**Kick-off: picking arm for utility stores**

A purchasing group of water utilities is tendering for robots that pick pipe fittings from bins in its depots. Storekeepers work beside them, with no fence. We will bid with a six-axis collaborative robot arm, delivered with its support for a lift column and its picking tool. Plan for 1000 sets a year.

What it must do:
- Carry 12 kg at the tool flange at 1300 mm reach, from shoulder axis to last joint axis. The flange is ISO 9409-1-50-4-M6, because depots will add their own grippers.
- Pick fittings of up to 1 kg from the floor of bins 300 mm deep. The nearest stand 400 mm from the arm's upright axis.
- Swing at 100°/s or more, through at least 450°, and return to a place within ±0.2 mm.
- Carry the group's chosen 3D camera (0.5 kg) beside the tool. The hand must also read labels, show its state by light and have buttons for teaching.

What it must fit:
- The lift's carriage carries 80 kg in all, payload included. It takes six M10 bolts: two rows 70 mm apart, at 75 mm pitch.
- Supply is 48 V DC, 300 W in ordinary work. The controller speaks EtherCAT.
- Stores are damp and dusty: IP54.

Safety and upkeep:
- ISO 10218-1 and ISO/TS 15066, with contact held to 150 N. Leave a finger's 25 mm (ISO 13854) between the turning shoulder and the support or carriage.
- Every joint holds its load when power fails.
- A knock against a bin may cost only a cheap part, changed in ten minutes.
- Depots keep the arms for ten years and must swap a failed joint in half a day with hand tools.

The tender's ceiling is 30,000 euro a set, so ours must cost 14,000 euro or less to make. We are a machine builder with our own machining and assembly. Tooling is capped at 400,000 euro, and fitters have hand tools and small presses only.

---

**What 12 kg at 1300 mm asks of each joint**

The payload alone puts 12 × 9.81 × 1.3 = 153 N m on the shoulder, J2. With the arm and tool I estimate 275 N m, and 129 N m at the elbow, J3. Each kilogram at the elbow costs J2 another 6.2 N m, so J2 decides most of the layout.

| Axis | Needs, N m | Motor × gear × 0.65 | Gear's lasting mean |
|---|---|---|---|
| J1 | about 160 with its own rotor, to reach 100°/s in 0.5 s | 3.5 × 121 × 0.65 = 275 | 281 |
| J2 | 275 | 275 | 281 |
| J3 | 129 | 2.1 × 101 × 0.65 = 138 | 140 |
| J4 | 12 × 9.81 × 0.155 = 18; about 23 with hand and tool | 0.5 × 101 × 0.65 = 33 | 39 (24 for full life) |
| J5 | 13; about 17 with hand and tool | 33 | 39 (24) |
| J6 | 23.5 with the load 200 mm off its axis | 33 | 39 (24) |

The gear units' crossed roller bearings, 142, 110 and 80 mm across, take the tilting loads; their ratings must be confirmed with the supplier. At the gears' peaks of 459 and 204 N m the tubes see only about 15 MPa in their middles, so stiffness and casting set their walls.

**Options that the shoulder, the bins and the lift rule out**

| Choice | Option | At the brief's limits | Result |
|---|---|---|---|
| Joint sizes | One size for all | 11.9 kg more at about 1.2 m: +140 N m on J2 | Out |
| | Large elbow joint | 2.65 kg more at 0.636 m: +16.5 N m | Out |
| | Three sizes | J2 just carries it | Chosen |
| Gear | Planetary, 3 arcmin play | 1300 × 0.00087 = 1.1 mm | Out |
| | Strain wave | No tooth play to speak of | Chosen |
| J1 ratio | 160:1 | 2560 / 161 × 6 = 95°/s unloaded | Out |
| | 120:1 | 120°/s | Chosen |
| Elbow | Fork with 100 mm cheeks | Tubes touch near 130°; wrist no closer than 510 mm to the shoulder axis | Out |
| | Links side by side | Folds to 166°; wrist comes within 165 mm | Chosen |
| Support | Plain 50 mm slab | 52 kg; 98 kg with arm and load | Out |
| | Ribbed 10 mm plate | About 23 kg by its plates; under 70 kg in all | Chosen |

The forearm runs 131.5 mm beside the upper arm. Their radii at the elbow add up to 101 mm, so the tubes pass.

**One joint in three sizes**

Each module stacks output flange, gear, frameless motor, brake, encoder ring and three boards round a hollow tube. Brake and boards come in two sizes for the three joint sizes, which saves tools and spares. Force is read from motor current; six torque sensors would work against the 14,000 euro.

The brake has to stop a fast rotor without breaking. J3's rotor ring carries about 6.5 J at 3030 rpm. Two pins therefore catch only a light ratchet, at 0.2 J, while the rotor slips between two linings. In J2 the slip torque is 310 N × 0.35 × 2 × 19.6 mm = 4.3 N m, against 275 / 121 = 2.3 N m from the load. Springs push the pins in; a solenoid holds them out.

**Seams that a depot can open**

Links and joints meet as spigot and socket, with an O-ring and twelve screws under a rubber band. The screws lean 55° to the axis, so a straight driver passes the housing. On the large seam they clamp with 12 × 6.1 kN × cos 55° = 42 kN, which keeps the faces shut to 42 × 0.066 / 2 = 1.39 kN m.

**Hand, lance and shelf**

The hand has a light ring and a pod with camera and buttons. Below the flange hangs a slim lance with a 30 mm suction cup. The cup's 34 N is 2.3 times what a 1 kg fitting needs at 5 m/s² upward. The lance's tip is a 12 × 4 mm steel strip on three screws. It bends at 235 × 32 mm³ / 72 mm = 104 N when pushed forward, and at less when pushed back, before the lance does.

The shelf's back plate stands 320 mm behind J1 and is 10 mm thick. The shoulder sweeps 288 mm, which leaves 42 mm to the carriage.

**Materials and processes at 1000 a year**

| Pieces | Material | Process and what it asks |
|---|---|---|
| Housings, tubes, elbow bend | A356 | Gravity die cast on sand cores, which free the hollow shapes; seats machined |
| Base | A356 | Gravity die cast with drafted pockets; ends turned |
| Output and tool flanges | 7075-T6 | Turned, drilled; the tool flange also milled |
| End body, adapter, lance foot | 6061-T6 | Turned, drilled; the first two also milled |
| Pod frame | 6061-T6 | Milled |
| Motor shafts | C45 | Turned, milled |
| Caps, pod shells | PC-ABS | Injection moulded, even walls |
| Light ring | PC | Injection moulded |
| Joint and tube bands; cap seals; pod gasket | NBR; EPDM; silicone | Compression moulded |
| Ratchets, brake discs | Spring steel | Laser cut |
| Brake carriers, levers | S355, DC01 | Laser cut, bent |
| Catch pins | 16MnCr5 | Cold headed, hardened, ground |
| Lance; tip; camera bracket | 7075-T6; S235; S355 | Laser cut; the last two bent |
| Shelf plates | S235 | Laser or plasma cut, welded, then drilled for the arm |

Strain wave gears, motors, solenoids, encoder rings, bushes, cup and cameras are bought.

**Wires through turning joints**

Power, EtherCAT and the hand camera's data run through the centre tubes, without slip rings. Under J1 the bundle has 390 mm to twist in: 270 / 0.39 = 690°/m each way. J6's run is only 224 mm, so a part-turn coil shares the twist. The vacuum hose and 3D camera cables run outside in one conduit, with loops at shelf, elbow and wrist.

**Building and mending**

The fitter bolts the base to the shelf and builds up J1, J2 and the upper arm. The outer arm is built on the bench from the hand inward, because each seam is closed while the branch beside it is still bare, and the next cable is laid in there. It then goes onto the upper arm. Caps, tool and conduit come last. A failed joint is swapped whole.

**The brief, line by line**

| Target | Verdict |
|---|---|
| 12 kg at 1300 mm | To be tested: by calculation J2 just lifts it, without margin, and only with the load centred at the flange. With the flange turned outward to 1194 + 155 = 1349 mm, beyond the reach asked for, J2 lacks 12 × 9.81 × 0.049 = 6 N m, so the load there must be lighter |
| ISO flange | Met |
| 1 kg fittings | To be tested on curved and rough faces; 34 N holds only where the cup seals |
| 300 mm bins | Missed for now at full depth: the cup reaches 352 mm below the 3D camera, but the camera's lead hangs 130 mm into the bin, where it can catch; reach near the walls is to be tested |
| Bins at 400 mm | Met by calculation: the wrist folds to 165 mm from the shoulder axis |
| 100°/s, 450° | Met by calculation: 120°/s at part load, 540°; how the conduit winds at both ends is to be tested |
| ±0.2 mm | To be tested |
| Cameras, light, buttons | Met, except for reading labels: missed until the hand camera's line has its repeater, and then to be tested |
| 80 kg, carriage bolts | Met: under 70 kg with payload; six M10 holes |
| 48 V, EtherCAT | Met |
| 300 W | Missed by the wiring's average: 6.5 A × 48 V = 312 W; a work cycle that draws 12 W less has to be worked out, then tested |
| IP54 | Missed at the 3D camera's plain RJ45 plug, which has no seal and needs a sealed shell; otherwise to be tested |
| ISO 10218-1, 150 N contact | Missed when power fails, as the sinking arm can press harder, and under the wrist, where the pod leaves a finger only 7 mm; otherwise to be tested |
| 25 mm at shoulder | Met: 40 mm or more |
| Hold without power | Missed at first: at full reach the arm may sink about 29 mm, a quarter turn each of the motors in J2, J3 and J4, until the pins meet the teeth; from there the brakes hold at least 1.7 times the load by calculation |
| Cheap knock, ten minutes | To be tested; sideways the tip is stiffer, and the arm must stop first |
| Joint swap in half a day | To be tested |
| Hand tools, small presses | Not shown: the forces for pressed and riveted pieces have to be worked out |
| Ten years of use | To be tested; it depends on how often the arm works at full reach and load |
| 14,000 euro, 400,000 euro tooling | Not costed: pieces, work and tools must be added up before release; served by current sensing, shared brakes and boards, and gravity dies |

These weak spots stay open:
- Constant work at full reach and load cuts J2's gear life to about (178 / 275)³ = 27 %, and J3's to (87 / 129)³ = 31 %. The group has yet to tell us how often its arms work so; if the gears then fall short of ten years, they must be larger.
- A load centred more than about 10 mm beyond the flange takes J4 past its full-life rating; at 100 mm it needs all of the motor's 33 N m. We must ask the group how far out its own grippers will hold 12 kg; J4 may need a larger gear, and beyond 100 mm a stronger motor too.
- When power fails, the sinking arm can press a hand beneath it with up to 275 / 1.3 = 212 N at full reach and 275 / 0.636 = 432 N under the elbow, less the gears' friction. Before release the brakes must be made to grip at any angle, as spring-applied friction brakes do; their room, current and weight have to be worked out, since J2 can't carry more.
- The pod passes about 7 mm under the wrist housing, so fingers there depend on the force limit. Before release its top must come down by 25 − 7 = 18 mm, which also moves its neck and buttons. The neck can't simply follow: its lower screws would sit 29 + 18 = 47 mm below the joint's face, and the end body ends at 42 mm. New places for neck and buttons have to be worked out.
- The 3D camera's lead hangs about 130 mm into a full-depth bin. It must be shortened and tied to hang at most 352 − 300 = 52 mm below the camera. Its way past the conduit has to be worked out, and a higher place for its coupling, which hangs 249 − 116 = 133 mm below the camera. The camera's network cable loops down to 290 − 116 = 174 mm below it, and must come up to the same 52 mm. With the tool folded back, the camera can catch the conduit, so the wrist's loop needs another way or a guide.
- The hand camera's data line needs a repeater near the foot. Its place, supply and sealing have to be worked out.

None of these changes is in the model yet: it still has the pin brakes, the high pod and the long 3D camera lead, and it lacks the repeater.

design.py (build123d, millimetres) builds the pieces and their assembly, and ends with product, the parts list, where each made piece names the folder of its shop programs. Its other words: bodies: what moves as one, the first standing still; joins: how the copies of a body hold; joints: a tree, each at 0 in the pose drawn; stops: copies that meet at the end of a range; couples: gears, screws, belts and cables; followers: pushed along until they touch; springs: their two ends; order: each copy with the way it comes from, and how far; show: about six seconds of the product at work; stands: false if it is held, hung or bolted down; mounted: what a wall, door or bench holds; yearly: how many are made in a year; spec: the ratings, loads, sizes and flows of such a product; drives: what moves each axis; tools: tool points with their payload; harnesses: wires and cables with their ends, holds and runs, cut to length. Part 1 of 4:

FILE: design.py
"""Six-axis collaborative arm, 12 kg at 1300 mm, on its shelf and with its picking tool."""

import math
from collections import defaultdict, namedtuple
from types import SimpleNamespace as Sizes

from build123d import *


# Axes
SHOULDER_HEIGHT, UPPER_ARM_SPAN, FOREARM_SPAN, ELBOW_OFFSET, FLANGE_REACH = 165.2, 636.1, 557.9, 131.5, 113.2
POSE = (11.5, 13, -119, -33.5, -111, 100)
TRAVEL = (270, 180, 166, 180, 180, 270)  # each way; within it the controller keeps links and tool off each other and off the shelf
SPEED = (120, 120, 180, 180, 180, 180)

# Fits and threads
SLIP, BOND, LEAD_IN, SUNK = 0.02, 0.03, 0.5, 0.3  # play of a pilot, glue line, chamfer, depth of a countersunk head
EDGE_BREAK = 0.3  # of cut edges that a hand meets
SPIGOT_LENGTH, SEAM_PLAY, SEAM_RING_Z, SEAM_RELIEF = 10.8, 0.045, 7.8, 5.5  # play on the radius; heights of the O-ring and of the socket's wider mouth
SEAM_SCREW_Z, SEAM_COUNT = 2, 12  # where a seam's screws enter the spigot
SEAM_LEAN = math.degrees(math.atan(math.sqrt(2)))  # to the axis: screws a third of a turn apart stand square to each other
PITCH = {2: 0.4, 2.5: 0.45, 3: 0.5, 4: 0.7, 5: 0.8, 6: 1, 10: 1.5}
CLEARANCE = {2: 2.4, 2.5: 2.9, 3: 3.4, 4: 4.5, 5: 5.5, 6: 6.6, 10: 11}
COUNTERBORE, DOG_POINT, WASHER_T = {3: 6, 4: 7.5, 5: 9}, {2: 1, 3: 2}, 0.5
DOWEL_D, DOWEL_LENGTH, DOWEL_PROUD = 2, 6, 2  # clocks each seam

# Behind the motor: brake, encoders and boards, in two sizes. Radii, and angles from the branch
WRIST = Sizes(name="Wrist", tube=8, tube_bore=7, bush=9, shaft=12, shaft_bore=9.5, groove=11.45, circlip=1.2, clutch=15, tooth=21, pins=19.6, guides=20.5,
              mouth=29.2, slider=25.5, carrier=33, arm=22.8, pivot=25, solenoid=30, posts=35.5, post_angles=(90, 205, 330), heat_angles=(),
              code=Sizes(reader="iC-MU150", pole=1.5, pairs=32, r=17.3),
              board=39, gap=30, teeth=46, arch=14.5, centre_leads={"power": 34, "out": 28}, edge_leads={"power": 46, "in": 42}, brake_lead=23,
              plugs=Sizes(motor=(20, -2), centre_power=(13.5, 21), edge_power=(26, 18), data={"in": (18, -17), "out": (-5, 17)}, brake=(0, -16)))
ARM = Sizes(name="Arm", tube=12.5, tube_bore=11, bush=14, shaft=17, shaft_bore=14, groove=16.15, circlip=1.5, clutch=22, tooth=28.4, pins=27, guides=28,
            mouth=41.3, slider=33.5, carrier=45.5, arm=30.2, pivot=29, solenoid=43, posts=49, post_angles=(90, 200, 335), heat_angles=(25,),
            code=Sizes(reader="iC-MU", pole=1.28, pairs=64, r=28),
            board=53, gap=42, teeth=62, arch=24, centre_leads={"power": 52, "in": 45, "out": 54}, edge_leads={"power": 62, "in": 90, "out": 60}, brake_lead=25,
            plugs=Sizes(motor=(28, -2), centre_power=(16, 27), edge_power=(28.5, 27), data={"in": (-5, 20), "out": (26, -20)}, brake=(0, -26)))

# Joint modules. z runs from the output face to the cap, +x along the side branch; sizes across are radii.
# rim and trim: heights of the pale ring's edges opposite the branch, on the axis and over the branch.
LARGE = Sizes(name="Large", neck=74, belly=(75.5, 90), crown=71.5, height=201, branch_z=102, branch_x=79.8, flare=2.5, wall=4.5,
              rim=(127, 162, 181), trim=(150, 172, 185), cap_wall=2.8, cap_round=8, cap_fillet=1.4, pillar=(4, 70), pillars=63.5, pillar_angles=(45, 135, 225, 315),
              spigot=57.5, spigot_bore=50, web=18.2, seam_screw=(5, 14), seam_grip=4.5, band_from=6, slide_ring=4,
              rear=ARM, deck=117.5, floor=12, wave=Sizes(waves=4.5, thickness=0.55, free=14, newtons=310),
              gear=Sizes(size=32, series="high-torque", ratio=120, rated=178, lasting=281, peak=459, grams=3600,
                         face=24.5, ring=30.2, seat=70, r=71, hub=57.5, pitch=40.5, bearing=29, width=7,
                         shaft=22.5, bore=18, cover=6, thread=5, bolts=66, bolt_length=50, output_bolts=50, output_length=16),
              motor=Sizes(r=57.5, stack=25, winding=6, rim=2.5, gap=42, bore=33, slots=24, torque=3.5, peak=10, rpm=2250, idle=2560, amps=16, grams=1300,
                          lead=105, set_screw=(3, 10)))
MEDIUM = Sizes(name="Medium", neck=58.3, belly=(59.8, 78), crown=57, height=153, branch_z=79, branch_x=65, flare=1.3, wall=3.8,
               rim=(93, 122, 140), trim=(110, 130, 143.5), cap_wall=2.4, cap_round=7, cap_fillet=0.8, pillar=(3, 55), pillars=50.3, pillar_angles=(45, 135, 225, 315),
               spigot=48, spigot_bore=42.7, web=13.9, seam_screw=(4, 12), seam_grip=4, band_from=4, slide_ring=4,
               rear=ARM, deck=88.5, floor=11, wave=Sizes(waves=4.5, thickness=0.45, free=13.8, newtons=165),
               gear=Sizes(size=25, series="high-torque", ratio=100, rated=87, lasting=140, peak=204, grams=1600,
                          face=18.5, ring=23.2, seat=54, r=55, hub=45, pitch=31.5, bearing=23.5, width=7,
                          shaft=17.5, bore=14.5, cover=5, thread=4, bolts=51, bolt_length=40, output_bolts=38.5, output_length=12),
               motor=Sizes(r=42.5, stack=20, winding=5.5, rim=2.2, gap=31.5, bore=25.5, slots=18, torque=2.1, peak=6, rpm=2700, idle=3500, amps=13, grams=650,
                           lead=95, set_screw=(3, 10)))
SMALL = Sizes(name="Small", neck=43, belly=(45, 66), crown=43, height=118, branch_z=59, branch_x=47, flare=0.7, wall=3.3,
              rim=(63, 88, 104.5), trim=(75.5, 94, 108), cap_wall=2, cap_round=5, cap_fillet=1, pillar=(3, 48), pillars=37, pillar_angles=(60, 180, 300),
              spigot=34.5, spigot_bore=29.5, web=11, seam_screw=(3, 10), seam_grip=3.5, band_from=3, slide_ring=3,
              rear=WRIST, deck=61.5, floor=9, wave=Sizes(waves=3.5, thickness=0.4, free=14, newtons=50),
              gear=Sizes(size=17, series="standard", ratio=100, rated=24, lasting=39, peak=54, grams=760,
                         face=14.5, ring=18.2, seat=40.5, r=40, hub=30, pitch=21.5, bearing=16, width=4,
                         shaft=12.5, bore=9.5, cover=3.5, thread=3, bolts=37, bolt_length=30, output_bolts=26, output_length=10),
              motor=Sizes(r=30, stack=10, winding=4.5, rim=1.8, gap=21.5, bore=16.5, slots=18, torque=0.5, peak=1.4, rpm=4000, idle=6200, amps=5.5, grams=190,
                          lead=80, set_screw=(2, 6)))
GEAR_EFFICIENCY = 0.65
JOINT_GAP, CAP_DISH, SEAL_TONGUE, SEAL_SQUEEZE = 0.5, 0.7, 2, 1.1
SEAL_SKIRT = Sizes(depth=3, thickness=0.9, squeeze=0.3)  # inside the housing's rim
BAND_STRETCH, BAND_WIPE = 0.01, 0.4  # share by which a band is moulded under size, and how far its edge is pressed onto the slide ring
SLIDE_RING_T, BAND_T, BAND_SEAT = 1.5, 1.2, 4  # a joint band grips its housing over the seat's length

# Heights above a housing's deck
PLATE_T, SLIDER_T, LEVER_T, RATCHET_T, DISC_T, LINING_T, SHIM_T, BOARD_T = 2, 4, 1.5, 1.5, 1, 0.5, 0.5, 1.6
WAVE_H, WAVE_TURNS, WAVE_PLAY, GROOVE_PLAY = 8, 8, 0.4, 0.1
GUIDE_LENGTH, BRAKE_STROKE, PLUNGER_STROKE, PIN_GAP = 8.6, 2.2, 2.5, 0.9
SLIDER_Z = PLATE_T + GUIDE_LENGTH - SLIDER_T - BRAKE_STROKE  # released: the arm is running
RATCHET_Z, CODE_RING_Z, SHAFT_TOP, SHAFT_FLAT = 11.7, 16.4, 17.7, 0.8
DISC_Z, CIRCLIP_Z = RATCHET_Z - LINING_T - DISC_T, RATCHET_Z + RATCHET_T + LINING_T + DISC_T
CLUTCH_Z, FLATS_Z = DISC_Z - WAVE_H - SHIM_T, DISC_Z - 1
PIVOT_Z, LEVER_UNDER, LEVER_TOP, SOLENOID_Z = 9, 10.1, 15.9, 19.9
SOLENOID = Sizes(length=20, width=12, depth=11, axis=6.3, holes=(5, 15))
EAR_WIDTH, EAR_PLAY, PLATE_BEND, LEVER_BEND, BRIDGE_WIDTH, TAB_WIDTH = 6, 0.2, 2, 0.8, 7, 6
HEAD_T, UPSET = 0.6, 1.5  # both heads of a rivet, the upset one in tenons across
CLUTCH_ROOM, SHAFT_PLAY, WAVE_SPRUNG = 0.6, 0.06, 0.15
Rivet = namedtuple("Rivet", "d tenon length grip head")
CATCH_HOLE, GUIDE_HOLE, GUIDE_PLAY, PRESS = 5, 5.5, 0.3, 0.03
GUIDE_PIN = Rivet(GUIDE_HOLE - 2 * GUIDE_PLAY, 3.6, GUIDE_LENGTH, PLATE_T, 7)
CATCH_PIN = Sizes(d=CATCH_HOLE + PRESS, length=RATCHET_Z - PIN_GAP - SLIDER_Z, head=6.6, head_t=1.5)
LEVER_PIVOT, PINION_AXLE = Rivet(3, 2, LEVER_T + 2 * EAR_PLAY, PLATE_T, 4.6), Rivet(2.94, 2, 3.1, BOARD_T, 4.2)
SPACERS, BOARD_HOLE = (18, 6, 8), 2.7
BOARD_Z = [PLATE_T + sum(SPACERS[:n + 1]) + n * BOARD_T for n in range(3)]
READER = Sizes(height=0.9, gap=0.4, tracks=3.6)  # the motor encoder's chip, its air gap, and the distance between the tracks
CABLE_GAP, TIE_SLOT, TIE_BRIDGE, BUNDLE_R, EDGE_TIE_Y = 22, (1.6, 4), 3, 3.2, -5
STACKER, TIE_POSTS = (5, 15), {0: 16, 2: 7}  # height of the tie mount on each board that has one
MODULE, PINION_BORE, GEAR_WIDTH, GEAR_LIFT, BACKLASH = 0.5, 3, 3, 2.5, 0.1
Pinion = namedtuple("Pinion", "name teeth angle phase")  # its place round the tube, and the pitches by which it is turned into mesh
PINIONS = ENCODER_PINION, COUNTER_PINION = Pinion("Encoder pinion", 34, 180, 0.5), Pinion("Counter pinion", 24, 90, 0)
TUBE_KEY, TUBE_STEP, BUSH_LENGTH, BUSH_FLANGE, BUSH_GLUE = 3, 0.2, 4, 1, 0.1
GEAR_Z = BOARD_Z[1] + BOARD_T + GEAR_LIFT
MAGNET = Sizes(r=3, height=1.5, glue=0.08)
SPRING = Sizes(wire=0.3, outer=6.6, coils=6, free=12.3, pocket=6.8, sunk=2)
SPRING_FITTED = SLIDER_Z + SPRING.sunk - PLATE_T
SPREADER = Sizes(z=BOARD_Z[1] - 4.8, thickness=3, post=5, pad=(21, 6, 1), pad_rows=(-7.2, 6.2), slot=(17, 5.6),
                 outline=[(16.5, -13), (31, -13), (39.5, -26.5), (47, -26.5), (50, -20), (50, -15), (40, -12.5),
                          (40, 12.5), (50.5, 14), (50.5, 19), (46.5, 27), (39, 27), (21, 9), (16.5, 9)])
O_RING, GLAND_DEPTH, GLAND_WIDTH = 1.5, 1.15, 2.1  # cord, and its groove

# Base and shelf
BASE_R, BASE_RIM, BASE_ROOM, BASE_BOLTS, POCKET_FLOOR, POCKET_WIDTH = 102, 13, 63, 90, 13, 36
BASE_HEIGHT = SHOULDER_HEIGHT - LARGE.branch_z
BOSS_FACE, BOSS_WIDTH, GLAND_Z, BASE_TURN = 102.5, 40, 36, 135
COVER_R, COVER_T, COVER_SCREWS, COVER_RECESS, COVER_RING = 72.5, 1.5, 68.5, 4, 127
EARTH_R, EARTH_ANGLE, EARTH_Z = 56, 90, 30
SHELF_X, SHELF_Y, SHELF_HEIGHT, SHELF_T, SHELF_TURN = (-150, 150), (-120, 320), 46, 10, 6
SHELF_UNDER = SHELF_HEIGHT - SHELF_T
GUSSET_X, GUSSET_T, GUSSET_FROM, GUSSET_TOP, GUSSET_NOSE = 120, 30, 40, 106, 5
RIBS_X = 45, GUSSET_X
CARRIAGE_BOLTS = [(x, z) for x in (-75, 0, 75) for z in (18, 88)]  # M10, into the lift's carriage

# Links: radius along the tube
UPPER_ARM_LENGTH = UPPER_ARM_SPAN - LARGE.branch_x - MEDIUM.branch_x
ELBOW_X, ELBOW_DROP = 66, ELBOW_OFFSET - MEDIUM.branch_z
FOREARM_LENGTH = FOREARM_SPAN - ELBOW_X - SMALL.branch_x
End = namedtuple("End", "joint floor band_to r")  # the groove for a tube's seam band, and the tube's radius behind it
UPPER_ARM = Sizes(length=UPPER_ARM_LENGTH, wall=4, ends=(End(LARGE, 68, 19.5, 69.2), End(MEDIUM, 56.7, 17, 57.9)),
                  outline=[(62.2, 45), (58.2, 68), (54.4, 110), (53.4, 160), (53.4, 240), (54, 325), (55.4, 408)])
FOREARM = Sizes(length=FOREARM_LENGTH, wall=3.5, ends=(End(SMALL, 41.7, 13, 42.9),) * 2,
                outline=[(41, 64), (38.8, 140), (38, 222), (38.8, 290), (40.7, 362)])
ELBOW_WALL = 4
ELBOW_SECTIONS = [((58.4, -2), (-57.8, -20)), ((58.8, -4), (-51, -45)), ((59.6, -5.9), (-35, -71)), ((60.8, -7.5), (-8, -91)),
                  ((62.3, -8.7), (22, -97)), ((64.1, -9.3), (46, -96.3))]  # x and z of the inside and the outside of the bend

# End module: z = 0 on the last joint's output face, the pod toward +x
END_R, END_BORE, LIGHT_TOP, LIGHT_BOTTOM, LIGHT_R, FLANGE_RIM = 42.7, 31.5, -39, -42, 40.2, -47.5
FLANGE_FACE = SMALL.branch_z - FLANGE_REACH
FLANGE_PILOT, FLANGE_RECESS, FLANGE_BOLTS, RECESS_DEPTH = 31.5, 15.75, 25, 6  # ISO 9409-1-50-4-M6
END_SCREWS, IO_BOARD_R, IO_POSTS, IO_POST_ANGLES = 36.7, 30, 21, (90, 200, 340)
LAMPS, LAMP_R, LIGHT_SLOT = 6, 26.5, 18
LIGHT_GUIDE = Sizes(mouth=(24.9, 27.4), top=-35.6, widths=(4, 17), air=0.2)  # radii and height of its mouth under a lamp; widths there and at the ring
GUIDE_NOTCH = Sizes(centre=28.5, width=12, depth=1.5)  # in the tool flange's pilot
LIGHT_SEAL = 81, 1  # O-ring under the light ring
IO_BOARD_Z, IO_CLIP_POST, IO_CLIP_ANGLE = LIGHT_BOTTOM + 2 + SPACERS[1], 25, 190
BUS_CLIP = Sizes(bore=1.8, wall=0.9, reach=5.5, rise=2.9, width=6, foot=1.6, screw=2.5)
IO_PLUGS = {"power": (3, -6, 0), "data": (-5, 5, 0), "tool 8": (5.5, -18, 0), "tool 5": (-9.5, -6.5, 90), "keys": (-11, 14, 0), "pod keys": (13, 15, 0), "camera": (15, 4, 90)}
IO_NETS = {"tool 8": ["+24V_TOOL", "IN0", "IN1", "IN2", "OUT0", "OUT1", "OUT2", "GND"], "tool 5": ["+24V_TOOL", "IN3", "OUT3", "IN4", "GND"],
           "keys": ["KEY1", "GND", "KEY2", "GND"], "pod keys": ["KEY3", "GND", "KEY4", "GND"], "camera": ["+5V", "USB_N", "USB_P", "GND", "GND"]}
FITTING_Z, SOCKET_ANGLES, BUTTON_ANGLES, SPOT_FACE = -14, (-90, -138), (90, 138), 1
POD_X, POD_SEAM, POD_BOTTOM, POD_WALL, POD_SCREWS, WINDOW_R = 75, -41, -106, 2, 25, 16
POD_LOWER = [(POD_SEAM, 46.5, 103, 38), (-62, 47, 102.5, 37.5), (-84, 48, 101.6, 36.6), (POD_BOTTOM, 49.5, 100, 35)]  # z, from x, to x, half width
POD_UPPER = [POD_LOWER[0], (-37, 46.6, 102.85, 37.9), (-33, 46.7, 102.65, 37.8), (-28, 46.9, 102.3, 37.65), (-22, 47.2, 101.65, 37.45), (-16, 47.65, 100.6, 37.15),
             (-11, 48.3, 99.2, 36.8), (-7, 49.2, 97.5, 36.3), (-3, 50.7, 95, 35.5), (1, 53.4, 91.4, 34), (5, 58.5, 85.5, 30.2), (8, 66, 78, 23)]
POD_BUTTONS, POD_PANEL, LAND_DRAFT = (-11, -29), 35.2, 0.6
NECK_WIDTH, NECK_TOP, NECK_END, NECK_BORE, NECK_BORE_Z, POD_TOP_SCREW = 24, -7, 60, 10, -23, 56
POD_DECK, DECK_T, POD_LIP, POD_PILLAR = -44, 5, 1.3, 55  # the deck lies in a rebate of each shell
POD_BAND = Sizes(thickness=1.2, squeeze=0.25, lead=0.6)  # the gasket round the deck
COLLAR = Sizes(halves=(15.7, 16, 14.5), over=1.2, squeeze=(0.55, 0.3), ends=(49.3, 52.5))  # the gasket round the neck: half widths below, at the seam and above
WIRE_SEAL = Sizes(length=10, squeeze=0.3, holes={"pod keys": (-2, 1.7), "camera": (2, 2.2)})  # in the neck's bore: place and size of each lead's hole

# Picking tool: +x toward the 3D camera
ADAPTER_R, ADAPTER_T, ADAPTER_FLAT, FOOT_R, FOOT_T = 42, 14, 39, 38, 10
LANCE_TOP = FLANGE_FACE - ADAPTER_T - FOOT_T
LANCE_T, LANCE_SCREWS = 10, (-33, -24, -15)
LANCE_ROWS = [(-92, -44, -19), (-127, -49, -31), (-163, -40, -23), (-203, -37, -21), (-240, -30, -18), (-286, -28, -16)]  # z, and x of the back and the front edge
LAP_X, LAP_Z, LAP_SCREWS = -24, (-298, -346), (-308, -322, -336)  # where the tip lies on the lance
TIP_T, TIP_WIDTH, TIP_BEND, TOE_Z, TOE_END = 4, 12, 4, -416, 3
CUP_X, CUP_Z, CUP_R, CUP_HEIGHT = -8, -440, 15, 28
STEM_TOP, STEM_HEAD, STEM_NUT = -380, 10, 3
AIR_ELBOW = Sizes(d=9, axis=8, reach=16, turn=130)  # it points behind the lance
FILTER = Sizes(d=12, length=60, lean=18)
SCANNER_X, SCANNER_Z, SCANNER_WIDTH = (88, 152), (-40, -116), 64
BRACKET_T, BRACKET_BEND, BRACKET_WEB = 4, 4, 13
STRAP_T, DRESS_R, HOSE_D, CLAMP_WIDTH, CLAMP_T, SWIVEL_R = 2, 7, 4, 16, 2.5, 4
Strap = namedtuple("Strap", "r width rise slant pitch")  # its clamp's rise, and its angles to the tube: round it, and away from it
STRAPS = {"Arm strap": Strap(53.6, 20, 0, 19, 0), "Elbow strap": Strap(55.5, 20, 1, 62, -6), "Forearm strap": Strap(38.1, 36, 3.4, 29, 11)}
UPPER_STRAPS = [("Arm strap", 170, -40), ("Arm strap", 275, -11), ("Arm strap", 340, 11), ("Elbow strap", 411, 52)]  # along the tube, and round it
FORE_STRAP = ("Forearm strap", 212, 179)
TIE_PAD = Sizes(width=19, thickness=1.6, bridge=9, height=4.4, slot=(4, 1.5))
UPPER_PADS, FORE_PADS = [(97, 18), (211, 28)], [(283, 166)]  # along the tube, and round it
SCANNER_SCREWS, SCANNER_CASE_SCREWS, SCANNER_LID, SCANNER_PLUGS = [(58, -54), (69, -54)], [(66, -89), (93, -97)], 3, (100, 128)
HOSE_CLIP_AT, HOSE_CLIP_TURN = 7, 26  # on the back edge of the lance, below its crank
HOSE_CLIP = Sizes(bore=DRESS_R, wall=1.5, reach=14, rise=8.7, width=12, foot=2, screw=4)
COUPLING = Sizes(at=(-106, -8, -249), heading=(0.54, 0.25, -0.8))  # it hangs in the 3D camera's supply lead
FILTER_CLIP_AT, FILTER_CLIP = (-28, -207), Sizes(bore=FILTER.d / 2, wall=1.2, reach=20, rise=7.4, width=10, foot=2, screw=4)  # behind the lance
# The conduit's free lengths, and where the fitter leads them: the first from the origin, the others from the forearm's root
SHELF_LOOP = 1600, [(80, 250, -270), (40, 50, -390), (-50, -130, -260), (-120, -170, -20), (-180, -150, 100), (-195, -130, 240)]
ELBOW_LOOP = 670, [(-130, -40, 35), (-70, 70, 60), (30, 60, 30), (110, 45, 60), (55, 15, 110), (-30, 85, 115)]  # it bows out behind the forearm
WRIST_LOOP = 900, [(-120, -25, 340), (-205, 40, 515), (-310, -60, 585), (-245, -75, 610), (-185, -125, 610)]  # it bows out to the front
STRAP_RUNS = 111, 70, 89
BUTTON_DEPTH, ARM_CABLE_D, PAIR_D = 12, 12, 1.4
ARM_CABLE_END, DRESS_END = (-185, 180, -40), (80, 300, 0)  # where they go on along the lift, to the control box and to the cell
SERVICE_COILS = {"Small": [(20, -40, -6), (23, -95, 0), (23, -150, 2), (23, -205, 2), (22, -260, 2), (17, -315, 2), (7, -355, 4)],  # radius, angle and height under an output flange
                 "Large": [(34, 90, -8), (37, 145, 0), (37, 200, 4), (35, 255, 4), (26, 310, 4), (11, 350, 7)],
                 "Base": [(38, -30, -29), (38, -90, -30), (38, -150, -27), (38, -210, -21), (33, -270, -14), (18, -330, -3)]}


# ---------------------------------------------------------------- Sketches, frames and holes

UP = (Align.CENTER, Align.CENTER, Align.MIN)
Bore = namedtuple("Bore", "at d depth kind pitch", defaults=("plain", None))  # at: on the face, z out of the work


def frame(origin, x, z):
    return Location(Plane(origin=origin, x_dir=x, z_dir=z))


def polar(r, angle):
    return r * math.cos(math.radians(angle)), r * math.sin(math.radians(angle))


def spaced(count, start=0.0):
    return [start + 360 * n / count for n in range(count)]


def around(r, angles, z=0.0, down=False):
    """Places on a circle, looking up or down."""
    return [Pos(*polar(r, a), z) * Rot(180 * down, 0, 0) for a in angles]


def radial(r, angles, z):
    """Places on a cylinder, looking outward."""
    return [Rot(0, 0, a) * Pos(r, 0, z) * Rot(0, 90, 0) for a in angles]


def broken(corners):
    """An outline with its chamfers: a corner's third number is the size of its chamfer."""
    points = []
    for before, corner, after in zip(corners[-1:] + corners, corners, corners[1:] + corners[:1]):
        here = Vector(*corner[:2])
        ends = [here + (Vector(*p[:2]) - here).normalized() * corner[2] for p in (before, after)] if len(corner) > 2 else [here]
        points += [(p.X, p.Y) for p in ends]
    return points


def sketch_of(corners, plane=Plane.XZ):
    """A sketch from corners; on XZ these are (radius, height) of a turned piece."""
    with BuildSketch(plane) as sketch:
        with BuildLine():
            Polyline(broken(corners), close=True)
        make_face()
    return sketch.sketch


def oblong(x0, x1, y0, y1, edge=None):
    return [(x, y, edge) if edge else (x, y) for x, y in ((x0, y0), (x1, y0), (x1, y1), (x0, y1))]


def turned(corners):
    with BuildPart() as piece:
        revolve(sketch_of(corners), Axis.Z)
    return piece.part


def tapped(places, d, depth, pitch=None):
    return [Bore(at, d, depth, "tap", pitch or PITCH[d]) for at in places]


def cleared(places, d, depth, kind="plain"):
    return [Bore(at, CLEARANCE[d], depth, kind) for at in places]


def sink_diameter(bore):
    return 2.24 * next(d for d, hole in CLEARANCE.items() if hole == bore.d)  # ISO 10642


def cutters(bores):
    """The room that each hole takes: a thread at its major diameter with the tap drill's run-out, a countersink with its cone."""
    solids = []
    for bore in bores:
        r, wall = bore.d / 2, [(bore.d / 2, 0.5), (bore.d / 2, -bore.depth)]
        if bore.kind == "tap":
            wall += [(r - bore.pitch / 2, -bore.depth), (r - bore.pitch / 2, -bore.depth - 2 * bore.pitch)]
        if bore.kind == "sunk":
            top = sink_diameter(bore) / 2 + SUNK
            wall = [(top, 0.5), (top, 0), (r, r - top), (r, -bore.depth)]
        outline = Wire.make_polygon([(x, 0, z) for x, z in [(0, 0.5), *wall, (0, wall[-1][1])]])
        solids.append(bore.at * Solid.revolve(Face(outline), 360, Axis.Z))
    return solids


# ---------------------------------------------------------------- Seams
# Every seam is a spigot in a socket, with an O-ring, a dowel and a circle of screws under a rubber band.
# The screws clamp the faces together with 42, 26 and 15 kN, which keeps them shut up to 1390, 690 and 290 N m.
# They lean outward, so that a straight driver passes the housing


def branch(j):
    return frame((j.branch_x, 0, j.branch_z), (0, 0, 1), (1, 0, 0))


def seam_places(j, back):
    """Places on the screws' axes, so far back from where they enter the spigot."""
    return [at * Rot(0, SEAM_LEAN - 90, 0) * Pos(0, 0, back) for at in radial(j.spigot, spaced(SEAM_COUNT, 180 / SEAM_COUNT), SEAM_SCREW_Z)]


def dowel_place(j):
    return Pos(0, (j.spigot + j.neck) / 2 + 0.1, 0)


def spigot_outline(j):
    return [(0, -2), (j.spigot - SEAM_PLAY, -2), (j.spigot - SEAM_PLAY, SPIGOT_LENGTH, LEAD_IN), (0, SPIGOT_LENGTH)]


def seam_groove(j):
    """Radius and both edges of the O-ring's groove in a spigot."""
    return j.spigot - GLAND_DEPTH, SEAM_RING_Z - GLAND_WIDTH / 2, SEAM_RING_Z + GLAND_WIDTH / 2


def seam_groove_room(j):
    r, low, high = seam_groove(j)
    return turned(oblong(r, j.spigot + 1, low, high))


def socket_mouth(j):
    """Wider than the seat, so that the O-ring passes the screw holes untouched."""
    return [(j.spigot + LEAD_IN, 0), (j.spigot + LEAD_IN, SEAM_RELIEF), (j.spigot, SEAM_RELIEF + 2 * LEAD_IN)]


def spigot_holes(j, at=Pos()):
    d, length = j.seam_screw
    return [*tapped([at * p for p in seam_places(j, d / 2)], d, d / 2 + length - j.seam_grip + 3 * PITCH[d]),
            Bore(at * dowel_place(j), DOWEL_D, DOWEL_LENGTH - DOWEL_PROUD, "ream")]


def socket_holes(j, at=Pos()):
    d, pocket = j.seam_screw[0], j.neck - j.spigot + 2
    return [*(Bore(at * p, COUNTERBORE[d], pocket, "spot") for p in seam_places(j, j.seam_grip + pocket)),
            *cleared([at * p for p in seam_places(j, j.seam_grip)], d, j.seam_grip + d / 2),
            Bore(at * dowel_place(j) * Rot(180, 0, 0), DOWEL_D + 0.1, DOWEL_PROUD + 0.4, "pin")]


def band_outline(floor, low, top):
    """A band as moulded: under size, so that it grips. low and top are the radius and height of the skin at its edges."""
    under = round(BAND_STRETCH * floor, 1)
    return [(floor - under, low[1]), *((r - under / 2, z) for r, z in (low, top)), (floor - under, top[1])]


def joint_band_outline(j):
    """As moulded: its skirt clears the output flange, and its other end is under size, so that it grips the housing."""
    edge, mouth, bore = j.band_from + j.slide_ring - BAND_WIPE, j.gear.face + JOINT_GAP, j.neck - BAND_T
    grip, top = bore - round(BAND_STRETCH * bore, 1), mouth + BAND_SEAT
    return [(bore, edge), (j.neck, edge), (j.neck - 0.2, top), (grip, top), (grip, mouth + 1), (bore, mouth)]


def make_joint_band(j):
    """It sits on the housing's step and covers the seam's screws; its edge runs on the slide ring, and so seals the joint."""
    return turned(joint_band_outline(j))


def make_slide_ring(j):
    return turned(oblong(j.neck - SLIDE_RING_T, j.neck, j.band_from, j.band_from + j.slide_ring))


def tube_band_outline(end):
    return band_outline(end.floor, (end.joint.neck, end.joint.band_from), (end.r, end.band_to))


def make_tube_band(link, n):
    return turned(tube_band_outline(link.ends[n]))


# ---------------------------------------------------------------- Joint housing, cap and cap seal


def barrel_radius(j, z):
    """A housing's slight belly: a parabola through neck, belly and crown."""
    points = (j.neck, j.gear.face + JOINT_GAP), j.belly, (j.crown, j.height)
    return sum(r * math.prod((z - other) / (at - other) for _, other in points if other != at) for r, at in points)


def barrel_side(j, low, high, inset=0.0):
    return [(barrel_radius(j, z) - inset, z) for z in (low, (low + high) / 2, high)]


def barrel_section(j, low, high, inset=0.0):
    first, middle, last = map(Vector, barrel_side(j, low, high, inset))
    with BuildSketch(Plane.XZ.rotated((0, 0, 200))) as sketch:
        with BuildLine():
            Bezier(first, middle * 2 - (first + last) / 2, last)
            Polyline(last, (0, high), (0, low), first)
        make_face()
    return sketch.sketch


def barrel(j, low, high, inset=0.0):
    with BuildPart() as body:
        revolve(barrel_section(j, low, high, inset), Axis.Z)
    return body.part


def above(j, heights, lift=0.0, reach=1.5):
    """All that lies above a curved slant across the barrel."""
    low, middle, high = heights
    far = reach * j.belly[0]
    slant = [(s * j.belly[0], lift + middle + s * (high - low) / 2 + s * s * ((high + low) / 2 - middle)) for s in (-reach, 0, reach)]
    with BuildPart() as room:
        with BuildSketch(Plane.XZ):
            with BuildLine():
                ThreePointArc(slant)
                Polyline(slant[2], (far, j.height + 60), (-far, j.height + 60), slant[0])
            make_face()
        extrude(amount=far, both=True)
    return room.part


def neck_blend(j):
    """The branch, flowing into the barrel: a blend that is tight above and below and nearly flat at the sides."""
    rails, reach = [], j.neck + j.flare
    for cos, sin in (polar(1, angle) for angle in spaced(32, 45)):
        rim = Vector(j.branch_x, j.neck * cos, j.branch_z + j.neck * sin)
        z = j.branch_z + reach * sin
        r, (out_x, out_y) = barrel_radius(j, z) - 0.3, polar(1, 82 * cos)
        foot, corner = Vector(r * out_x, r * out_y, z), Vector((r - rim.Y * out_y) / out_x, rim.Y, rim.Z)
        rails.append((rim, (rim + corner * 2 + foot) / 4, foot, Vector(-5, 10 * cos, j.branch_z + 10 * sin)))
    *rings, root = [Wire(Edge.make_spline(list(ring), periodic=True, parameters=list(range(33)))) for ring in zip(*rails)]
    faces = [Face(rings[0]), *Shell.make_loft(rings).faces(), *Shell.make_loft([rings[-1], root], True).faces(), Face(root)]
    return Solid(Shell(faces)).fix()


def housing_skin(j, low):
    with BuildPart() as skin:
        revolve(barrel_section(j, low, j.height), Axis.Z)
        add(neck_blend(j))
        add(above(j, j.rim), mode=Mode.SUBTRACT)
    return skin.part


def stack_bottom(j):
    return j.gear.seat + 1 + j.motor.winding


def housing_room(j, stock=0.0):
    """The cored room round the stator's sleeve and in the branch, between the bosses of spacers and pillars"""
    floor, deck, sleeve = j.gear.seat + j.floor, j.deck + stock, j.motor.r + 4.5
    with BuildPart() as room:
        with Locations(branch(j) * Pos(0, 0, -j.branch_x)):
            Cylinder(j.spigot_bore, j.branch_x + SPIGOT_LENGTH + 30, align=UP)
            Cylinder(j.neck - j.wall - 1.5, j.branch_x - j.wall - 3, align=UP)
        Cylinder(j.gear.r + j.wall, floor, align=UP, mode=Mode.SUBTRACT)
        revolve(sketch_of([(0, floor), *barrel_side(j, floor, j.rim[2] + 4, j.wall), (0, j.rim[2] + 4)]), Axis.Z)
        with BuildSketch():
            Circle(sleeve)
            for angle in j.rear.post_angles + j.rear.heat_angles + j.pillar_angles:
                Rectangle(j.belly[0] - 2, j.pillar[0] + 4.5, rotation=angle, align=(Align.MIN, Align.CENTER))
        extrude(amount=deck, mode=Mode.SUBTRACT)
        with Locations((j.rear.mouth - 4, 0, stack_bottom(j) + j.motor.stack + 0.5)):  # way of the motor's leads
            Box(sleeve - j.rear.mouth + 6, 14, j.motor.winding + 15, align=(Align.MIN, Align.CENTER, Align.MIN))
    return room.part


def housing_bores(j):
    """Gear seat and stator seat, from the output end"""
    mouth, top = j.gear.face + JOINT_GAP, stack_bottom(j) + j.motor.stack
    gear, stator = j.gear.r + SLIP, j.motor.r + BOND
    return [(gear + LEAD_IN, mouth), (gear, mouth + LEAD_IN), (gear, j.gear.seat), (stator + LEAD_IN, j.gear.seat), (stator, j.gear.seat + LEAD_IN),
            (stator, top), *([(stator - 1.3, top), (stator - 1.3, j.deck - 8.5), (j.rear.mouth, j.deck - 8.5)] if j is LARGE else [(j.rear.mouth, top)]),
            (j.rear.mouth, j.deck + 2)]


def band_seat(j):
    """The step at a housing's mouth, for the joint band; its shoulder runs out over the branch's rim."""
    return oblong(j.neck - BAND_T, j.branch_x + 6, j.gear.face, j.gear.face + JOINT_GAP + BAND_SEAT)


def gear_bolts(j, z):
    return around(j.gear.bolts, spaced(12, 15), z, down=True)


def deck_holes(j):
    k = j.rear
    return [*tapped(around(k.posts, k.post_angles, j.deck), 2.5, 6), *tapped(around(k.posts, k.heat_angles, j.deck), 3, 5.5),
            *tapped(around(j.pillars, j.pillar_angles, j.deck), j.pillar[0], 2 * j.pillar[0] + 1.5)]


def housing_holes(j):
    return tapped(gear_bolts(j, j.gear.seat), j.gear.thread, j.floor + 2) + deck_holes(j) + spigot_holes(j, branch(j))


def make_housing(j):
    bores = housing_bores(j)
    with BuildPart() as housing:
        add(housing_skin(j, j.gear.face + JOINT_GAP))
        add(branch(j) * turned(spigot_outline(j)))
        add(branch(j) * seam_groove_room(j), mode=Mode.SUBTRACT)
        add(housing_room(j), mode=Mode.SUBTRACT)
        revolve(sketch_of([(0, bores[0][1]), *bores, (0, bores[-1][1])]), Axis.Z, mode=Mode.SUBTRACT)
        add(cutters(housing_holes(j)), mode=Mode.SUBTRACT)
        revolve(sketch_of(band_seat(j)), Axis.Z, mode=Mode.SUBTRACT)
    return housing.part


def cap_body(j, inset=0.0):
    """The barrel's top, with its round edge and its shallow dish."""
    top = j.height - inset
    with BuildPart() as body:
        revolve(barrel_section(j, j.belly[1], top, inset), Axis.Z)
        fillet(body.edges().filter_by(GeomType.CIRCLE).sort_by(Axis.Z)[-1], j.cap_round - inset)
        revolve(sketch_of([(0, top - CAP_DISH), (0.76 * j.crown, top - CAP_DISH), (0.79 * j.crown, top), (0, top)]), Axis.Z, mode=Mode.SUBTRACT)
    return body.part


def pillar_top(j):
    return j.deck + j.pillar[1]


def cap_notches(j, grow=0.0):
    """The notches for the screw heads in the cap's edge; grown by the wall they are its bosses."""
    width = 1.8 * j.pillar[0] + 1 + 2 * grow
    with BuildPart() as notches:
        with BuildSketch(Plane.XY.offset(pillar_top(j) + j.cap_wall - grow)):
            for angle in j.pillar_angles:
                with Locations(polar(j.pillars + 6, angle)):
                    SlotCenterToCenter(12, width, rotation=angle)
        extrude(amount=20, taper=-2 if grow == 0 else -1.5)
    return notches.part


def cap_holes(j):
    return cleared(around(j.pillars, j.pillar_angles, pillar_top(j) + j.cap_wall), j.pillar[0], j.cap_wall)


def cap_room(j):
    with BuildPart() as room:
        add(cap_body(j, j.cap_wall))
        add(cap_notches(j, j.cap_wall), mode=Mode.SUBTRACT)
        fillet(room.edges(Select.NEW), j.cap_fillet)
    return room.part


def make_cap(j):
    with BuildPart() as cap:
        add(cap_body(j))
        add(above(j, j.trim), mode=Mode.INTERSECT)
        add(cap_room(j), mode=Mode.SUBTRACT)
        add(cap_notches(j), mode=Mode.SUBTRACT)
        add(cutters(cap_holes(j)), mode=Mode.SUBTRACT)
    return cap.part


def seal_skirt(j):
    """All within the skirt's outer face and above its edge."""
    return barrel(j, j.rim[0] - 10, j.height, j.wall - SEAL_SKIRT.squeeze) & above(j, j.rim, -SEAL_SKIRT.depth)


def make_cap_seal(j):
    """The pale soft ring between cap and housing. Its tongue lies in the cap; its skirt centres it in the housing and seals there, wherever the cast rim lies."""
    with BuildPart() as seal:
        add(barrel(j, j.rim[0] - 10, j.height) - above(j, j.trim))
        add(barrel(j, j.rim[0] - 10, j.height, j.cap_wall + 0.05) - above(j, j.trim, SEAL_TONGUE))
        add(above(j, j.rim, -SEAL_SQUEEZE), mode=Mode.INTERSECT)
        add(seal_skirt(j) - above(j, j.rim))
        revolve(barrel_section(j, j.rim[0] - 10, j.height, j.wall + SEAL_SKIRT.thickness), Axis.Z, mode=Mode.SUBTRACT)
    return seal.part


# ---------------------------------------------------------------- Base and links


def base_bolts(z):
    return around(BASE_BOLTS, spaced(4, 45), z)


def base_dowels():
    return around(BASE_R - 6, (90, 270), down=True)


def cover_screws(z):
    return around(COVER_SCREWS, spaced(8, 22.5), z, down=True)


def earth_place():
    return around(EARTH_R, [EARTH_ANGLE], EARTH_Z, down=True)[0]


def base_holes():
    return [*cleared(base_bolts(POCKET_FLOOR), 10, POCKET_FLOOR + 1), *(Bore(at, 6, 7, "ream") for at in base_dowels()),
            *tapped(cover_screws(COVER_RECESS), 3, 8), *tapped([earth_place()], 4, 9), *tapped(radial(BOSS_FACE, [0], GLAND_Z), 20, 12, 1.5),
            *(Bore(at, 18.5, BOSS_FACE - BASE_ROOM + 6) for at in radial(BOSS_FACE, [0], GLAND_Z)), *spigot_holes(LARGE, Pos(0, 0, BASE_HEIGHT))]


def base_hollows():
    """The room for the cable, and the lightening pockets round it"""
    bore = LARGE.spigot_bore
    with BuildPart() as hollows:
        revolve(sketch_of([(0, -5), (BASE_ROOM + 0.2, -5), (BASE_ROOM - 1.5, BASE_HEIGHT - 14), (bore + 0.9, BASE_HEIGHT - 6),
                           (bore - 0.1, BASE_HEIGHT + 22), (0, BASE_HEIGHT + 22)]), Axis.Z)
        with BuildSketch(Plane.XY.offset(EARTH_Z)), Locations(polar(EARTH_R + 4, EARTH_ANGLE)):  # boss of the earth screw
            SlotCenterToCenter(8, 8, rotation=EARTH_ANGLE)
        extrude(amount=BASE_HEIGHT - 5 - EARTH_Z, taper=-2, mode=Mode.SUBTRACT)
        with BuildSketch(Plane.XY.offset(-5)):
            for angle in (90, 180, 270):
                SlotArc(Edge.make_circle(82, start_angle=angle - 24, end_angle=angle + 24), 13)
        extrude(amount=34, taper=4)
        with BuildSketch(Plane.XY.offset(-5)), Locations((83, 0)):
            SlotOverall(30, 15, rotation=90)
        extrude(amount=25, taper=4)
    return hollows.part


def base_casting(stock=0.0):
    """The flared foot with its bolt pockets and cable boss; stock stands on the faces that are machined."""
    j, top = LARGE, BASE_HEIGHT + SPIGOT_LENGTH + stock
    with BuildPart() as base:
        revolve(sketch_of([(0, -stock), (BASE_R + stock / 30, -stock), (BASE_R - BASE_RIM / 30, BASE_RIM), (j.neck, BASE_HEIGHT),
                           *([(j.neck - 0.5, BASE_HEIGHT + stock)] if stock else []), (j.spigot - SEAM_PLAY + 1.5 * stock, BASE_HEIGHT + stock),
                           (j.spigot - SEAM_PLAY + stock, top, LEAD_IN), (0, top)]), Axis.Z)
        with BuildSketch(Plane.YZ.offset(BASE_ROOM)) as boss:
            Polygon((-BOSS_WIDTH / 2 - 1, -stock), (BOSS_WIDTH / 2 + 1, -stock), (BOSS_WIDTH / 2 - 1, GLAND_Z + 18), (1 - BOSS_WIDTH / 2, GLAND_Z + 18), align=None)
            fillet(boss.vertices().group_by(Axis.Y)[-1], 14)
        extrude(amount=BOSS_FACE - BASE_ROOM + stock)
        if stock:  # with draft
            extrude(sketch_of([(BOSS_FACE + stock, -2 * stock), (BASE_R + 19, -2 * stock), (BOSS_FACE, BASE_HEIGHT + 9)]), BOSS_WIDTH, both=True, mode=Mode.SUBTRACT)
        with BuildSketch(Plane.XY.offset(POCKET_FLOOR)):
            with PolarLocations(BASE_BOLTS + 11, 4, 45):
                SlotCenterToCenter(10, POCKET_WIDTH)
        extrude(amount=BASE_HEIGHT - POCKET_FLOOR, taper=-2, mode=Mode.SUBTRACT)
        add(base_hollows(), mode=Mode.SUBTRACT)
    return base.part


def cover_seat():
    """The recess of the cover, and in it the step of its O-ring"""
    rim, ring = COVER_R + 0.5, COVER_RING / 2 + O_RING + 0.2
    return [(rim, 0), (rim, COVER_RECESS), (ring, COVER_RECESS), (ring, COVER_RECESS + GLAND_DEPTH), (BASE_ROOM - 1, COVER_RECESS + GLAND_DEPTH)]


def make_base():
    with BuildPart() as base:
        add(base_casting())
        revolve(sketch_of([*cover_seat(), (BASE_ROOM - 1, 0)]), Axis.Z, mode=Mode.SUBTRACT)
        add(Pos(0, 0, BASE_HEIGHT) * seam_groove_room(LARGE), mode=Mode.SUBTRACT)
        add(cutters(base_holes()), mode=Mode.SUBTRACT)
    return base.part


def make_base_cover():
    with BuildPart() as cover:
        Cylinder(COVER_R, COVER_T, align=UP)
        add(cutters(cleared(cover_screws(0), 3, COVER_T)), mode=Mode.SUBTRACT)
    return cover.part


def far_end(link):
    return Pos(0, 0, link.length) * Rot(180, 0, 0)


def tube_side(link, inset=0.0):
    near, far = link.ends
    return [(r - inset, z) for r, z in [(near.r, near.band_to), *link.outline, (far.r, link.length - far.band_to)]]


def tube_end(end):
    """From the skin over the band's groove and the end face into the socket."""
    j = end.joint
    return [(end.r, end.band_to), (end.floor, end.band_to), (end.floor, j.band_from), (j.neck, j.band_from), (j.neck, 0),
            *socket_mouth(j), (j.spigot, SPIGOT_LENGTH + 0.5), (j.spigot - 2, SPIGOT_LENGTH + 0.5)]


def tube_inside(link):
    """The cored bore: a wall inside the skin, drawn in at the two sockets."""
    near, far = ([(end.joint.spigot - 2, SPIGOT_LENGTH + 2), (end.r - link.wall - 2, end.band_to + 4)] for end in link.ends)
    return [*near, *tube_side(link, link.wall)[1:-1], *flipped(link, far)[::-1]]


def tube_holes(link):
    return [hole for end, at in zip(link.ends, (Pos(), far_end(link))) for hole in socket_holes(end.joint, at)]


def flipped(link, points):
    return [(r, link.length - z) for r, z in points]


def tube_skin(link):
    """The waisted length between the two bands."""
    side = Edge.make_spline([Vector(r, 0, z) for r, z in tube_side(link)])
    return Solid.make_loft([Wire.make_circle(p.X, Plane.XY.offset(p.Z)) for p in side.positions([n / 24 for n in range(25)])])


def make_tube(link):
    near, far = tube_end(link.ends[0]), flipped(link, tube_end(link.ends[1]))
    with BuildPart() as tube:
        add(tube_skin(link))
        for end in (near, far):
            revolve(sketch_of([(0, end[1][1]), *end[1:3], *((*corner, EDGE_BREAK) for corner in end[3:5]), (0, end[4][1])]), Axis.Z)
        revolve(sketch_of([(0, 0), *near[5:], *tube_inside(link), *far[:4:-1], (0, link.length)]), Axis.Z, mode=Mode.SUBTRACT)
        add(cutters(tube_holes(link)), mode=Mode.SUBTRACT)
    return tube.part


ELBOW_END = frame((ELBOW_X, 0, -ELBOW_DROP), (0, 0, -1), (1, 0, 0))


def elbow_body(inset=0.0):
    ends = ((MEDIUM.neck, 0), (-MEDIUM.neck, 0)), ((ELBOW_X, SMALL.neck - ELBOW_DROP), (ELBOW_X, -SMALL.neck - ELBOW_DROP))
    with BuildPart() as body:
        for inner, outer in [ends[0], *ELBOW_SECTIONS, ends[1]]:
            a, b = Vector(inner[0], 0, inner[1]), Vector(outer[0], 0, outer[1])
            with BuildSketch(Plane(origin=(a + b) / 2, x_dir=a - b, z_dir=(a - b).cross(Vector(0, 1, 0)))):
                Circle((a - b).length / 2 - inset)
        loft()
    return body.part


def elbow_room():
    with BuildPart() as room:
        add(elbow_body(ELBOW_WALL))
        with Locations((ELBOW_X - 6, 0, -6)):
            Box(200, 200, 200, align=(Align.MAX, Align.CENTER, Align.MAX), mode=Mode.INTERSECT)
        for j, at in ((MEDIUM, Pos()), (SMALL, ELBOW_END)):
            with Locations(at * Pos(0, 0, -9)):
                Cylinder(j.spigot_bore, SPIGOT_LENGTH + 40, align=UP)
    return room.part


def elbow_holes():
    return spigot_holes(MEDIUM) + spigot_holes(SMALL, ELBOW_END)


def make_elbow_bend():
    with BuildPart() as bend:
        add(elbow_body())
        add([turned(spigot_outline(MEDIUM)), ELBOW_END * turned(spigot_outline(SMALL))])
        add([seam_groove_room(MEDIUM), ELBOW_END * seam_groove_room(SMALL)], mode=Mode.SUBTRACT)
        add(elbow_room(), mode=Mode.SUBTRACT)
        add(cutters(elbow_holes()), mode=Mode.SUBTRACT)
    return bend.part


# ---------------------------------------------------------------- End module and camera pod


def end_body_outline():
    j = SMALL
    return [(END_BORE, LIGHT_BOTTOM, LEAD_IN), (LIGHT_R, LIGHT_BOTTOM, 0.3), (LIGHT_R, LIGHT_TOP), (END_R, LIGHT_TOP), (END_R, 0), (j.spigot - SEAM_PLAY, 0),
            (j.spigot - SEAM_PLAY, SPIGOT_LENGTH, LEAD_IN), (j.spigot_bore, SPIGOT_LENGTH, LEAD_IN), (j.spigot_bore, -4), (END_BORE, -6)]


def end_screws(z):
    return around(END_SCREWS, spaced(6, 30), z, down=True)

def neck_places(x):
    return [Pos(x, y, NECK_BORE_Z + z) * Rot(0, 90, 0) for y in (-7, 7) for z in (-6, 10)]


def end_body_holes():
    seat = END_R - SPOT_FACE
    return [*spigot_holes(SMALL), *tapped(end_screws(LIGHT_BOTTOM), 4, 8), *tapped(neck_places(END_R), 3, 13.5),
            Bore(radial(END_R, [0], NECK_BORE_Z)[0], NECK_BORE, 13),
            *(Bore(at, 15, SPOT_FACE, "spot") for at in radial(END_R, SOCKET_ANGLES + BUTTON_ANGLES, FITTING_Z)),
            *tapped(radial(seat, SOCKET_ANGLES, FITTING_Z), 10, 12.5, 0.75), *tapped(radial(seat, BUTTON_ANGLES, FITTING_Z), 12, 12.5, 0.75)]


def make_end_body():
    with BuildPart() as body:
        revolve(sketch_of(end_body_outline()), Axis.Z)
        add(seam_groove_room(SMALL), mode=Mode.SUBTRACT)
        with Locations((0, 0, LIGHT_BOTTOM)), PolarLocations(END_SCREWS, LAMPS):  # for the light guides
            Box(16, LIGHT_SLOT, LIGHT_TOP - LIGHT_BOTTOM, align=UP, mode=Mode.SUBTRACT)
        add(cutters(end_body_holes()), mode=Mode.SUBTRACT)
    return body.part


def light_ring_outline():
    """It stays clear of the flange, which seats on metal; an O-ring lies in its rebate."""
    bore, skirt, low, gland = LIGHT_R + 0.15, END_R - 1, LIGHT_BOTTOM + 0.2, LIGHT_BOTTOM + 0.8 * LIGHT_SEAL[1]
    return [(skirt, low), (END_R, low), (END_R, LIGHT_TOP), (bore, LIGHT_TOP), (bore, gland), (skirt, gland)]


def light_guide_section():
    """From the ring inward along its underside, up the 45 degree mirror to the mouth, and back."""
    (inner, outer), (bore, floor), roof = LIGHT_GUIDE.mouth, light_ring_outline()[4], LIGHT_TOP - LIGHT_GUIDE.air
    return [(bore + 0.5, floor), (outer, floor), (inner, floor + outer - inner), (inner + 0.1, LIGHT_GUIDE.top), (outer - 0.1, LIGHT_GUIDE.top), (outer, roof), (bore + 0.5, roof)]


def make_light_ring():
    """Clear, and frosted outside. Each of its six guides takes the light 0.7 mm under a lamp, turns it outward and fans it into the ring."""
    near, far = (width / 2 for width in LIGHT_GUIDE.widths)
    with BuildPart() as ring:
        with BuildSketch(Plane.XY.offset(LIGHT_BOTTOM)), PolarLocations(0, LAMPS):
            Polygon((LAMP_R - 3, near), (LAMP_R - 3, -near), (LAMP_R - 1, -near), (LIGHT_R + 0.8, -far), (LIGHT_R + 0.8, far), (LAMP_R - 1, near), align=None)
        extrude(amount=IO_BOARD_Z - LIGHT_BOTTOM, taper=1)
        revolve(sketch_of(light_guide_section()), Axis.Z, mode=Mode.INTERSECT)
        revolve(sketch_of(light_ring_outline()), Axis.Z)
    return ring.part


def tool_flange_outline():
    top, pilot = LIGHT_BOTTOM + 2, END_BORE - SEAM_PLAY
    return [(0, FLANGE_FACE + RECESS_DEPTH), (FLANGE_RECESS, FLANGE_FACE + RECESS_DEPTH), (FLANGE_RECESS, FLANGE_FACE, LEAD_IN),
            (FLANGE_PILOT, FLANGE_FACE, 1), (FLANGE_PILOT, FLANGE_RIM), (END_R, FLANGE_RIM, 1.2), (END_R, LIGHT_BOTTOM, EDGE_BREAK),
            (pilot, LIGHT_BOTTOM), (pilot, top, LEAD_IN), (0, top)]


def tool_bolts(z):
    return around(FLANGE_BOLTS, spaced(4, 45), z, down=True)


def io_posts(z=0.0):
    return around(IO_POSTS, IO_POST_ANGLES, z)


def tool_flange_holes():
    return [*tapped(tool_bolts(FLANGE_FACE), 6, 9), Bore(around(FLANGE_BOLTS, [0], FLANGE_FACE, down=True)[0], 6, 7, "ream"),
            *cleared(end_screws(FLANGE_RIM), 4, 6.5, "sunk"), *tapped(io_posts(LIGHT_BOTTOM + 2), 2.5, 6)]


def make_tool_flange():
    with BuildPart() as flange:
        revolve(sketch_of(tool_flange_outline()), Axis.Z)
        with BuildSketch(Plane.XY.offset(LIGHT_BOTTOM + 2)), PolarLocations(END_BORE, LAMPS):
            SlotCenterToCenter(2 * (END_BORE - GUIDE_NOTCH.centre), GUIDE_NOTCH.width)
        extrude(amount=-GUIDE_NOTCH.depth, mode=Mode.SUBTRACT)
        add(cutters(tool_flange_holes()), mode=Mode.SUBTRACT)
    return flange.part


def pod_outline(row, inset=0.0):
    """A full oval: flat flanks and well rounded corners."""
    z, x0, x1, half = row
    full = lambda v: math.copysign(abs(v) ** 0.55, v)
    points = [Vector((x0 + x1) / 2 + ((x1 - x0) / 2 - inset) * full(c), (half - inset) * full(s), z) for c, s in (polar(1, a) for a in spaced(24, 187.5))]
    return Wire(Edge.make_spline(points, periodic=True, parameters=list(range(25))))


def pod_body(rows, inset=0.0):
    """Half of the pod from its seam to its end; with an inset, the room in it, open at the seam."""
    way = math.copysign(1, rows[-1][0] - POD_SEAM)
    heights = [POD_SEAM - way * bool(inset), *(r[0] - way * inset * (n / (len(rows) - 1)) ** 2 for n, r in enumerate(rows) if n)]
    return Solid.make_loft([pod_outline((z, *row[1:]), inset) for z, row in zip(heights, rows)])


def pod_rebate(floor):
    """The room for the deck in a shell's mouth."""
    mouth = POD_SEAM - math.copysign(1.5, floor - POD_SEAM)
    return Solid.make_loft([pod_outline((z, *POD_LOWER[0][1:]), inset) for z, inset in ((mouth, POD_LIP - 0.08), (floor, POD_LIP))])


def pod_buttons(y=POD_PANEL):
    return [frame((POD_X - 2, -y, z), (1, 0, 0), (0, -1, 0)) for z in POD_BUTTONS]


def pod_top_room():
    with BuildPart() as room:
        add(pod_body(POD_UPPER, POD_WALL))
        add(pod_rebate(POD_DECK + DECK_T + 0.2))
        with BuildSketch(Plane.XY.offset(POD_DECK + DECK_T + 0.5)), Locations((POD_X - 2, -POD_PANEL - 3)):  # flat land for the buttons' nuts
            Rectangle(20, 10)
        extrude(amount=50, taper=-LAND_DRAFT, mode=Mode.SUBTRACT)
        with BuildSketch(Plane.XY.offset(NECK_TOP)), Locations((POD_TOP_SCREW - 4, 0)):  # the screw's boss, run into the wall
            SlotCenterToCenter(8, 10)
        extrude(amount=15, taper=-1.5, mode=Mode.SUBTRACT)
    return room.part


def pod_panel():
    """The sunken panel of the two buttons, with their holes."""
    with BuildPart() as panel:
        with BuildSketch(Plane(origin=(POD_X - 2, -POD_PANEL, sum(POD_BUTTONS) / 2), x_dir=(0, 0, 1), z_dir=(0, -1, 0))):
            SlotCenterToCenter(POD_BUTTONS[0] - POD_BUTTONS[1], 16)
        extrude(amount=40, taper=-2)
        with Locations(pod_buttons(POD_PANEL - 2.6)):
            Cylinder(6.1, 3, align=UP)
    return panel.part


def pod_top_screw_room():
    return Pos(POD_TOP_SCREW, 0, NECK_TOP) * turned([(0, 0), (1.7, 0), (1.7, 3), (3.1, 3), (3.5, 18), (0, 18)])


def neck_window(wider=0.0, higher=0.0, end=COLLAR.ends[1] + 0.2):
    """The opening that the two shells leave round the neck. It tapers away from their seam, so that each shell wedges onto the gasket's collar."""
    heights = POD_DECK - COLLAR.over - higher, POD_SEAM, NECK_TOP + COLLAR.over + higher
    side = [(half + wider, z) for half, z in zip(COLLAR.halves, heights)]
    with BuildPart() as window:
        with BuildSketch(Plane.YZ.offset(end)) as outline:
            Polygon(*side, *((-y, z) for y, z in side[::-1]), align=None)
            fillet(outline.vertices().group_by(Axis.Y)[-1], 2)
            fillet(outline.vertices().group_by(Axis.Y)[0], 1)
        extrude(amount=END_SCREWS - end)
    return window.part


def make_pod_top():
    with BuildPart() as shell:
        add(pod_body(POD_UPPER))
        for room in (pod_top_room(), pod_panel(), pod_top_screw_room(), neck_window()):
            add(room, mode=Mode.SUBTRACT)
    return shell.part


def pod_screws(z):
    return [Pos(POD_X, y, z) * Rot(180, 0, 0) for y in (-POD_SCREWS, POD_SCREWS)]


def pod_bottom_room():
    with BuildPart() as room:
        add(pod_body(POD_LOWER, POD_WALL))
        fillet(room.edges().sort_by(Axis.Z)[0], POD_WALL / 2)
        add(pod_rebate(POD_DECK))
        with Locations(pod_screws(POD_DECK - POD_PILLAR)):
            Cone(4.6, 4.9, POD_DECK - POD_PILLAR - POD_BOTTOM, align=UP, mode=Mode.SUBTRACT)
    return room.part


def pod_bottom_cuts():
    """Window, screw recesses, and the flutes of the back panel."""
    with BuildPart() as cuts:
        with Locations((POD_X, 0, POD_BOTTOM - 1)):
            Cylinder(WINDOW_R, POD_WALL + 1, align=UP)
        add([at * turned([(0, 9), (3.25, 9), (3.1, 2.5), (1.7, 2.5), (1.7, 0), (0, 0)]) for at in pod_screws(POD_DECK - POD_PILLAR)])
        for share in (0.14, 0.18, 0.78, 0.82):
            top, middle, bottom = (pod_outline(row, -0.5) @ share for row in ((-48, 46.6, 102.9, 37.9), POD_LOWER[2], (POD_BOTTOM - 2, 49.7, 99.8, 34.8)))
            add(Solid.make_loft([Wire.make_circle(1.1, Plane(p)) for p in (top, middle, bottom)]))
    return cuts.part


def pod_bottom_skin():
    with BuildPart() as skin:
        add(pod_body(POD_LOWER))
        fillet(skin.edges().sort_by(Axis.Z)[0], 1.5 * POD_WALL)
    return skin.part


def make_pod_bottom():
    with BuildPart() as shell:
        add(pod_bottom_skin())
        for room in (pod_bottom_room(), pod_bottom_cuts(), neck_window()):
            add(room, mode=Mode.SUBTRACT)
    return shell.part


def camera_screws(z):
    return [Pos(POD_X + side * 11, side * 11, z) for side in (-1, 1)]


def pod_frame_holes():
    deck = POD_DECK + DECK_T
    return [*cleared(neck_places(NECK_END), 3, 20), Bore(radial(NECK_END, [0], NECK_BORE_Z)[0], NECK_BORE, 20),
            *tapped([Pos(POD_TOP_SCREW, 0, NECK_TOP)], 3, 6), *tapped([Pos(POD_X, y, deck) for y in (-POD_SCREWS, POD_SCREWS)], 3, DECK_T + 1),
            *cleared(camera_screws(deck), 2.5, DECK_T), Bore(Pos(POD_X, 0, deck), 14, DECK_T)]


def deck_rim(z, inset):
    """The pod's outline at its seam, in sixteen arcs."""
    rim = pod_outline((z, *POD_LOWER[0][1:]), inset).positions([(n + 1) % 32 / 32 for n in range(33)])
    return Wire([Edge.make_three_point_arc(*rim[n:n + 3]) for n in range(0, 32, 2)])
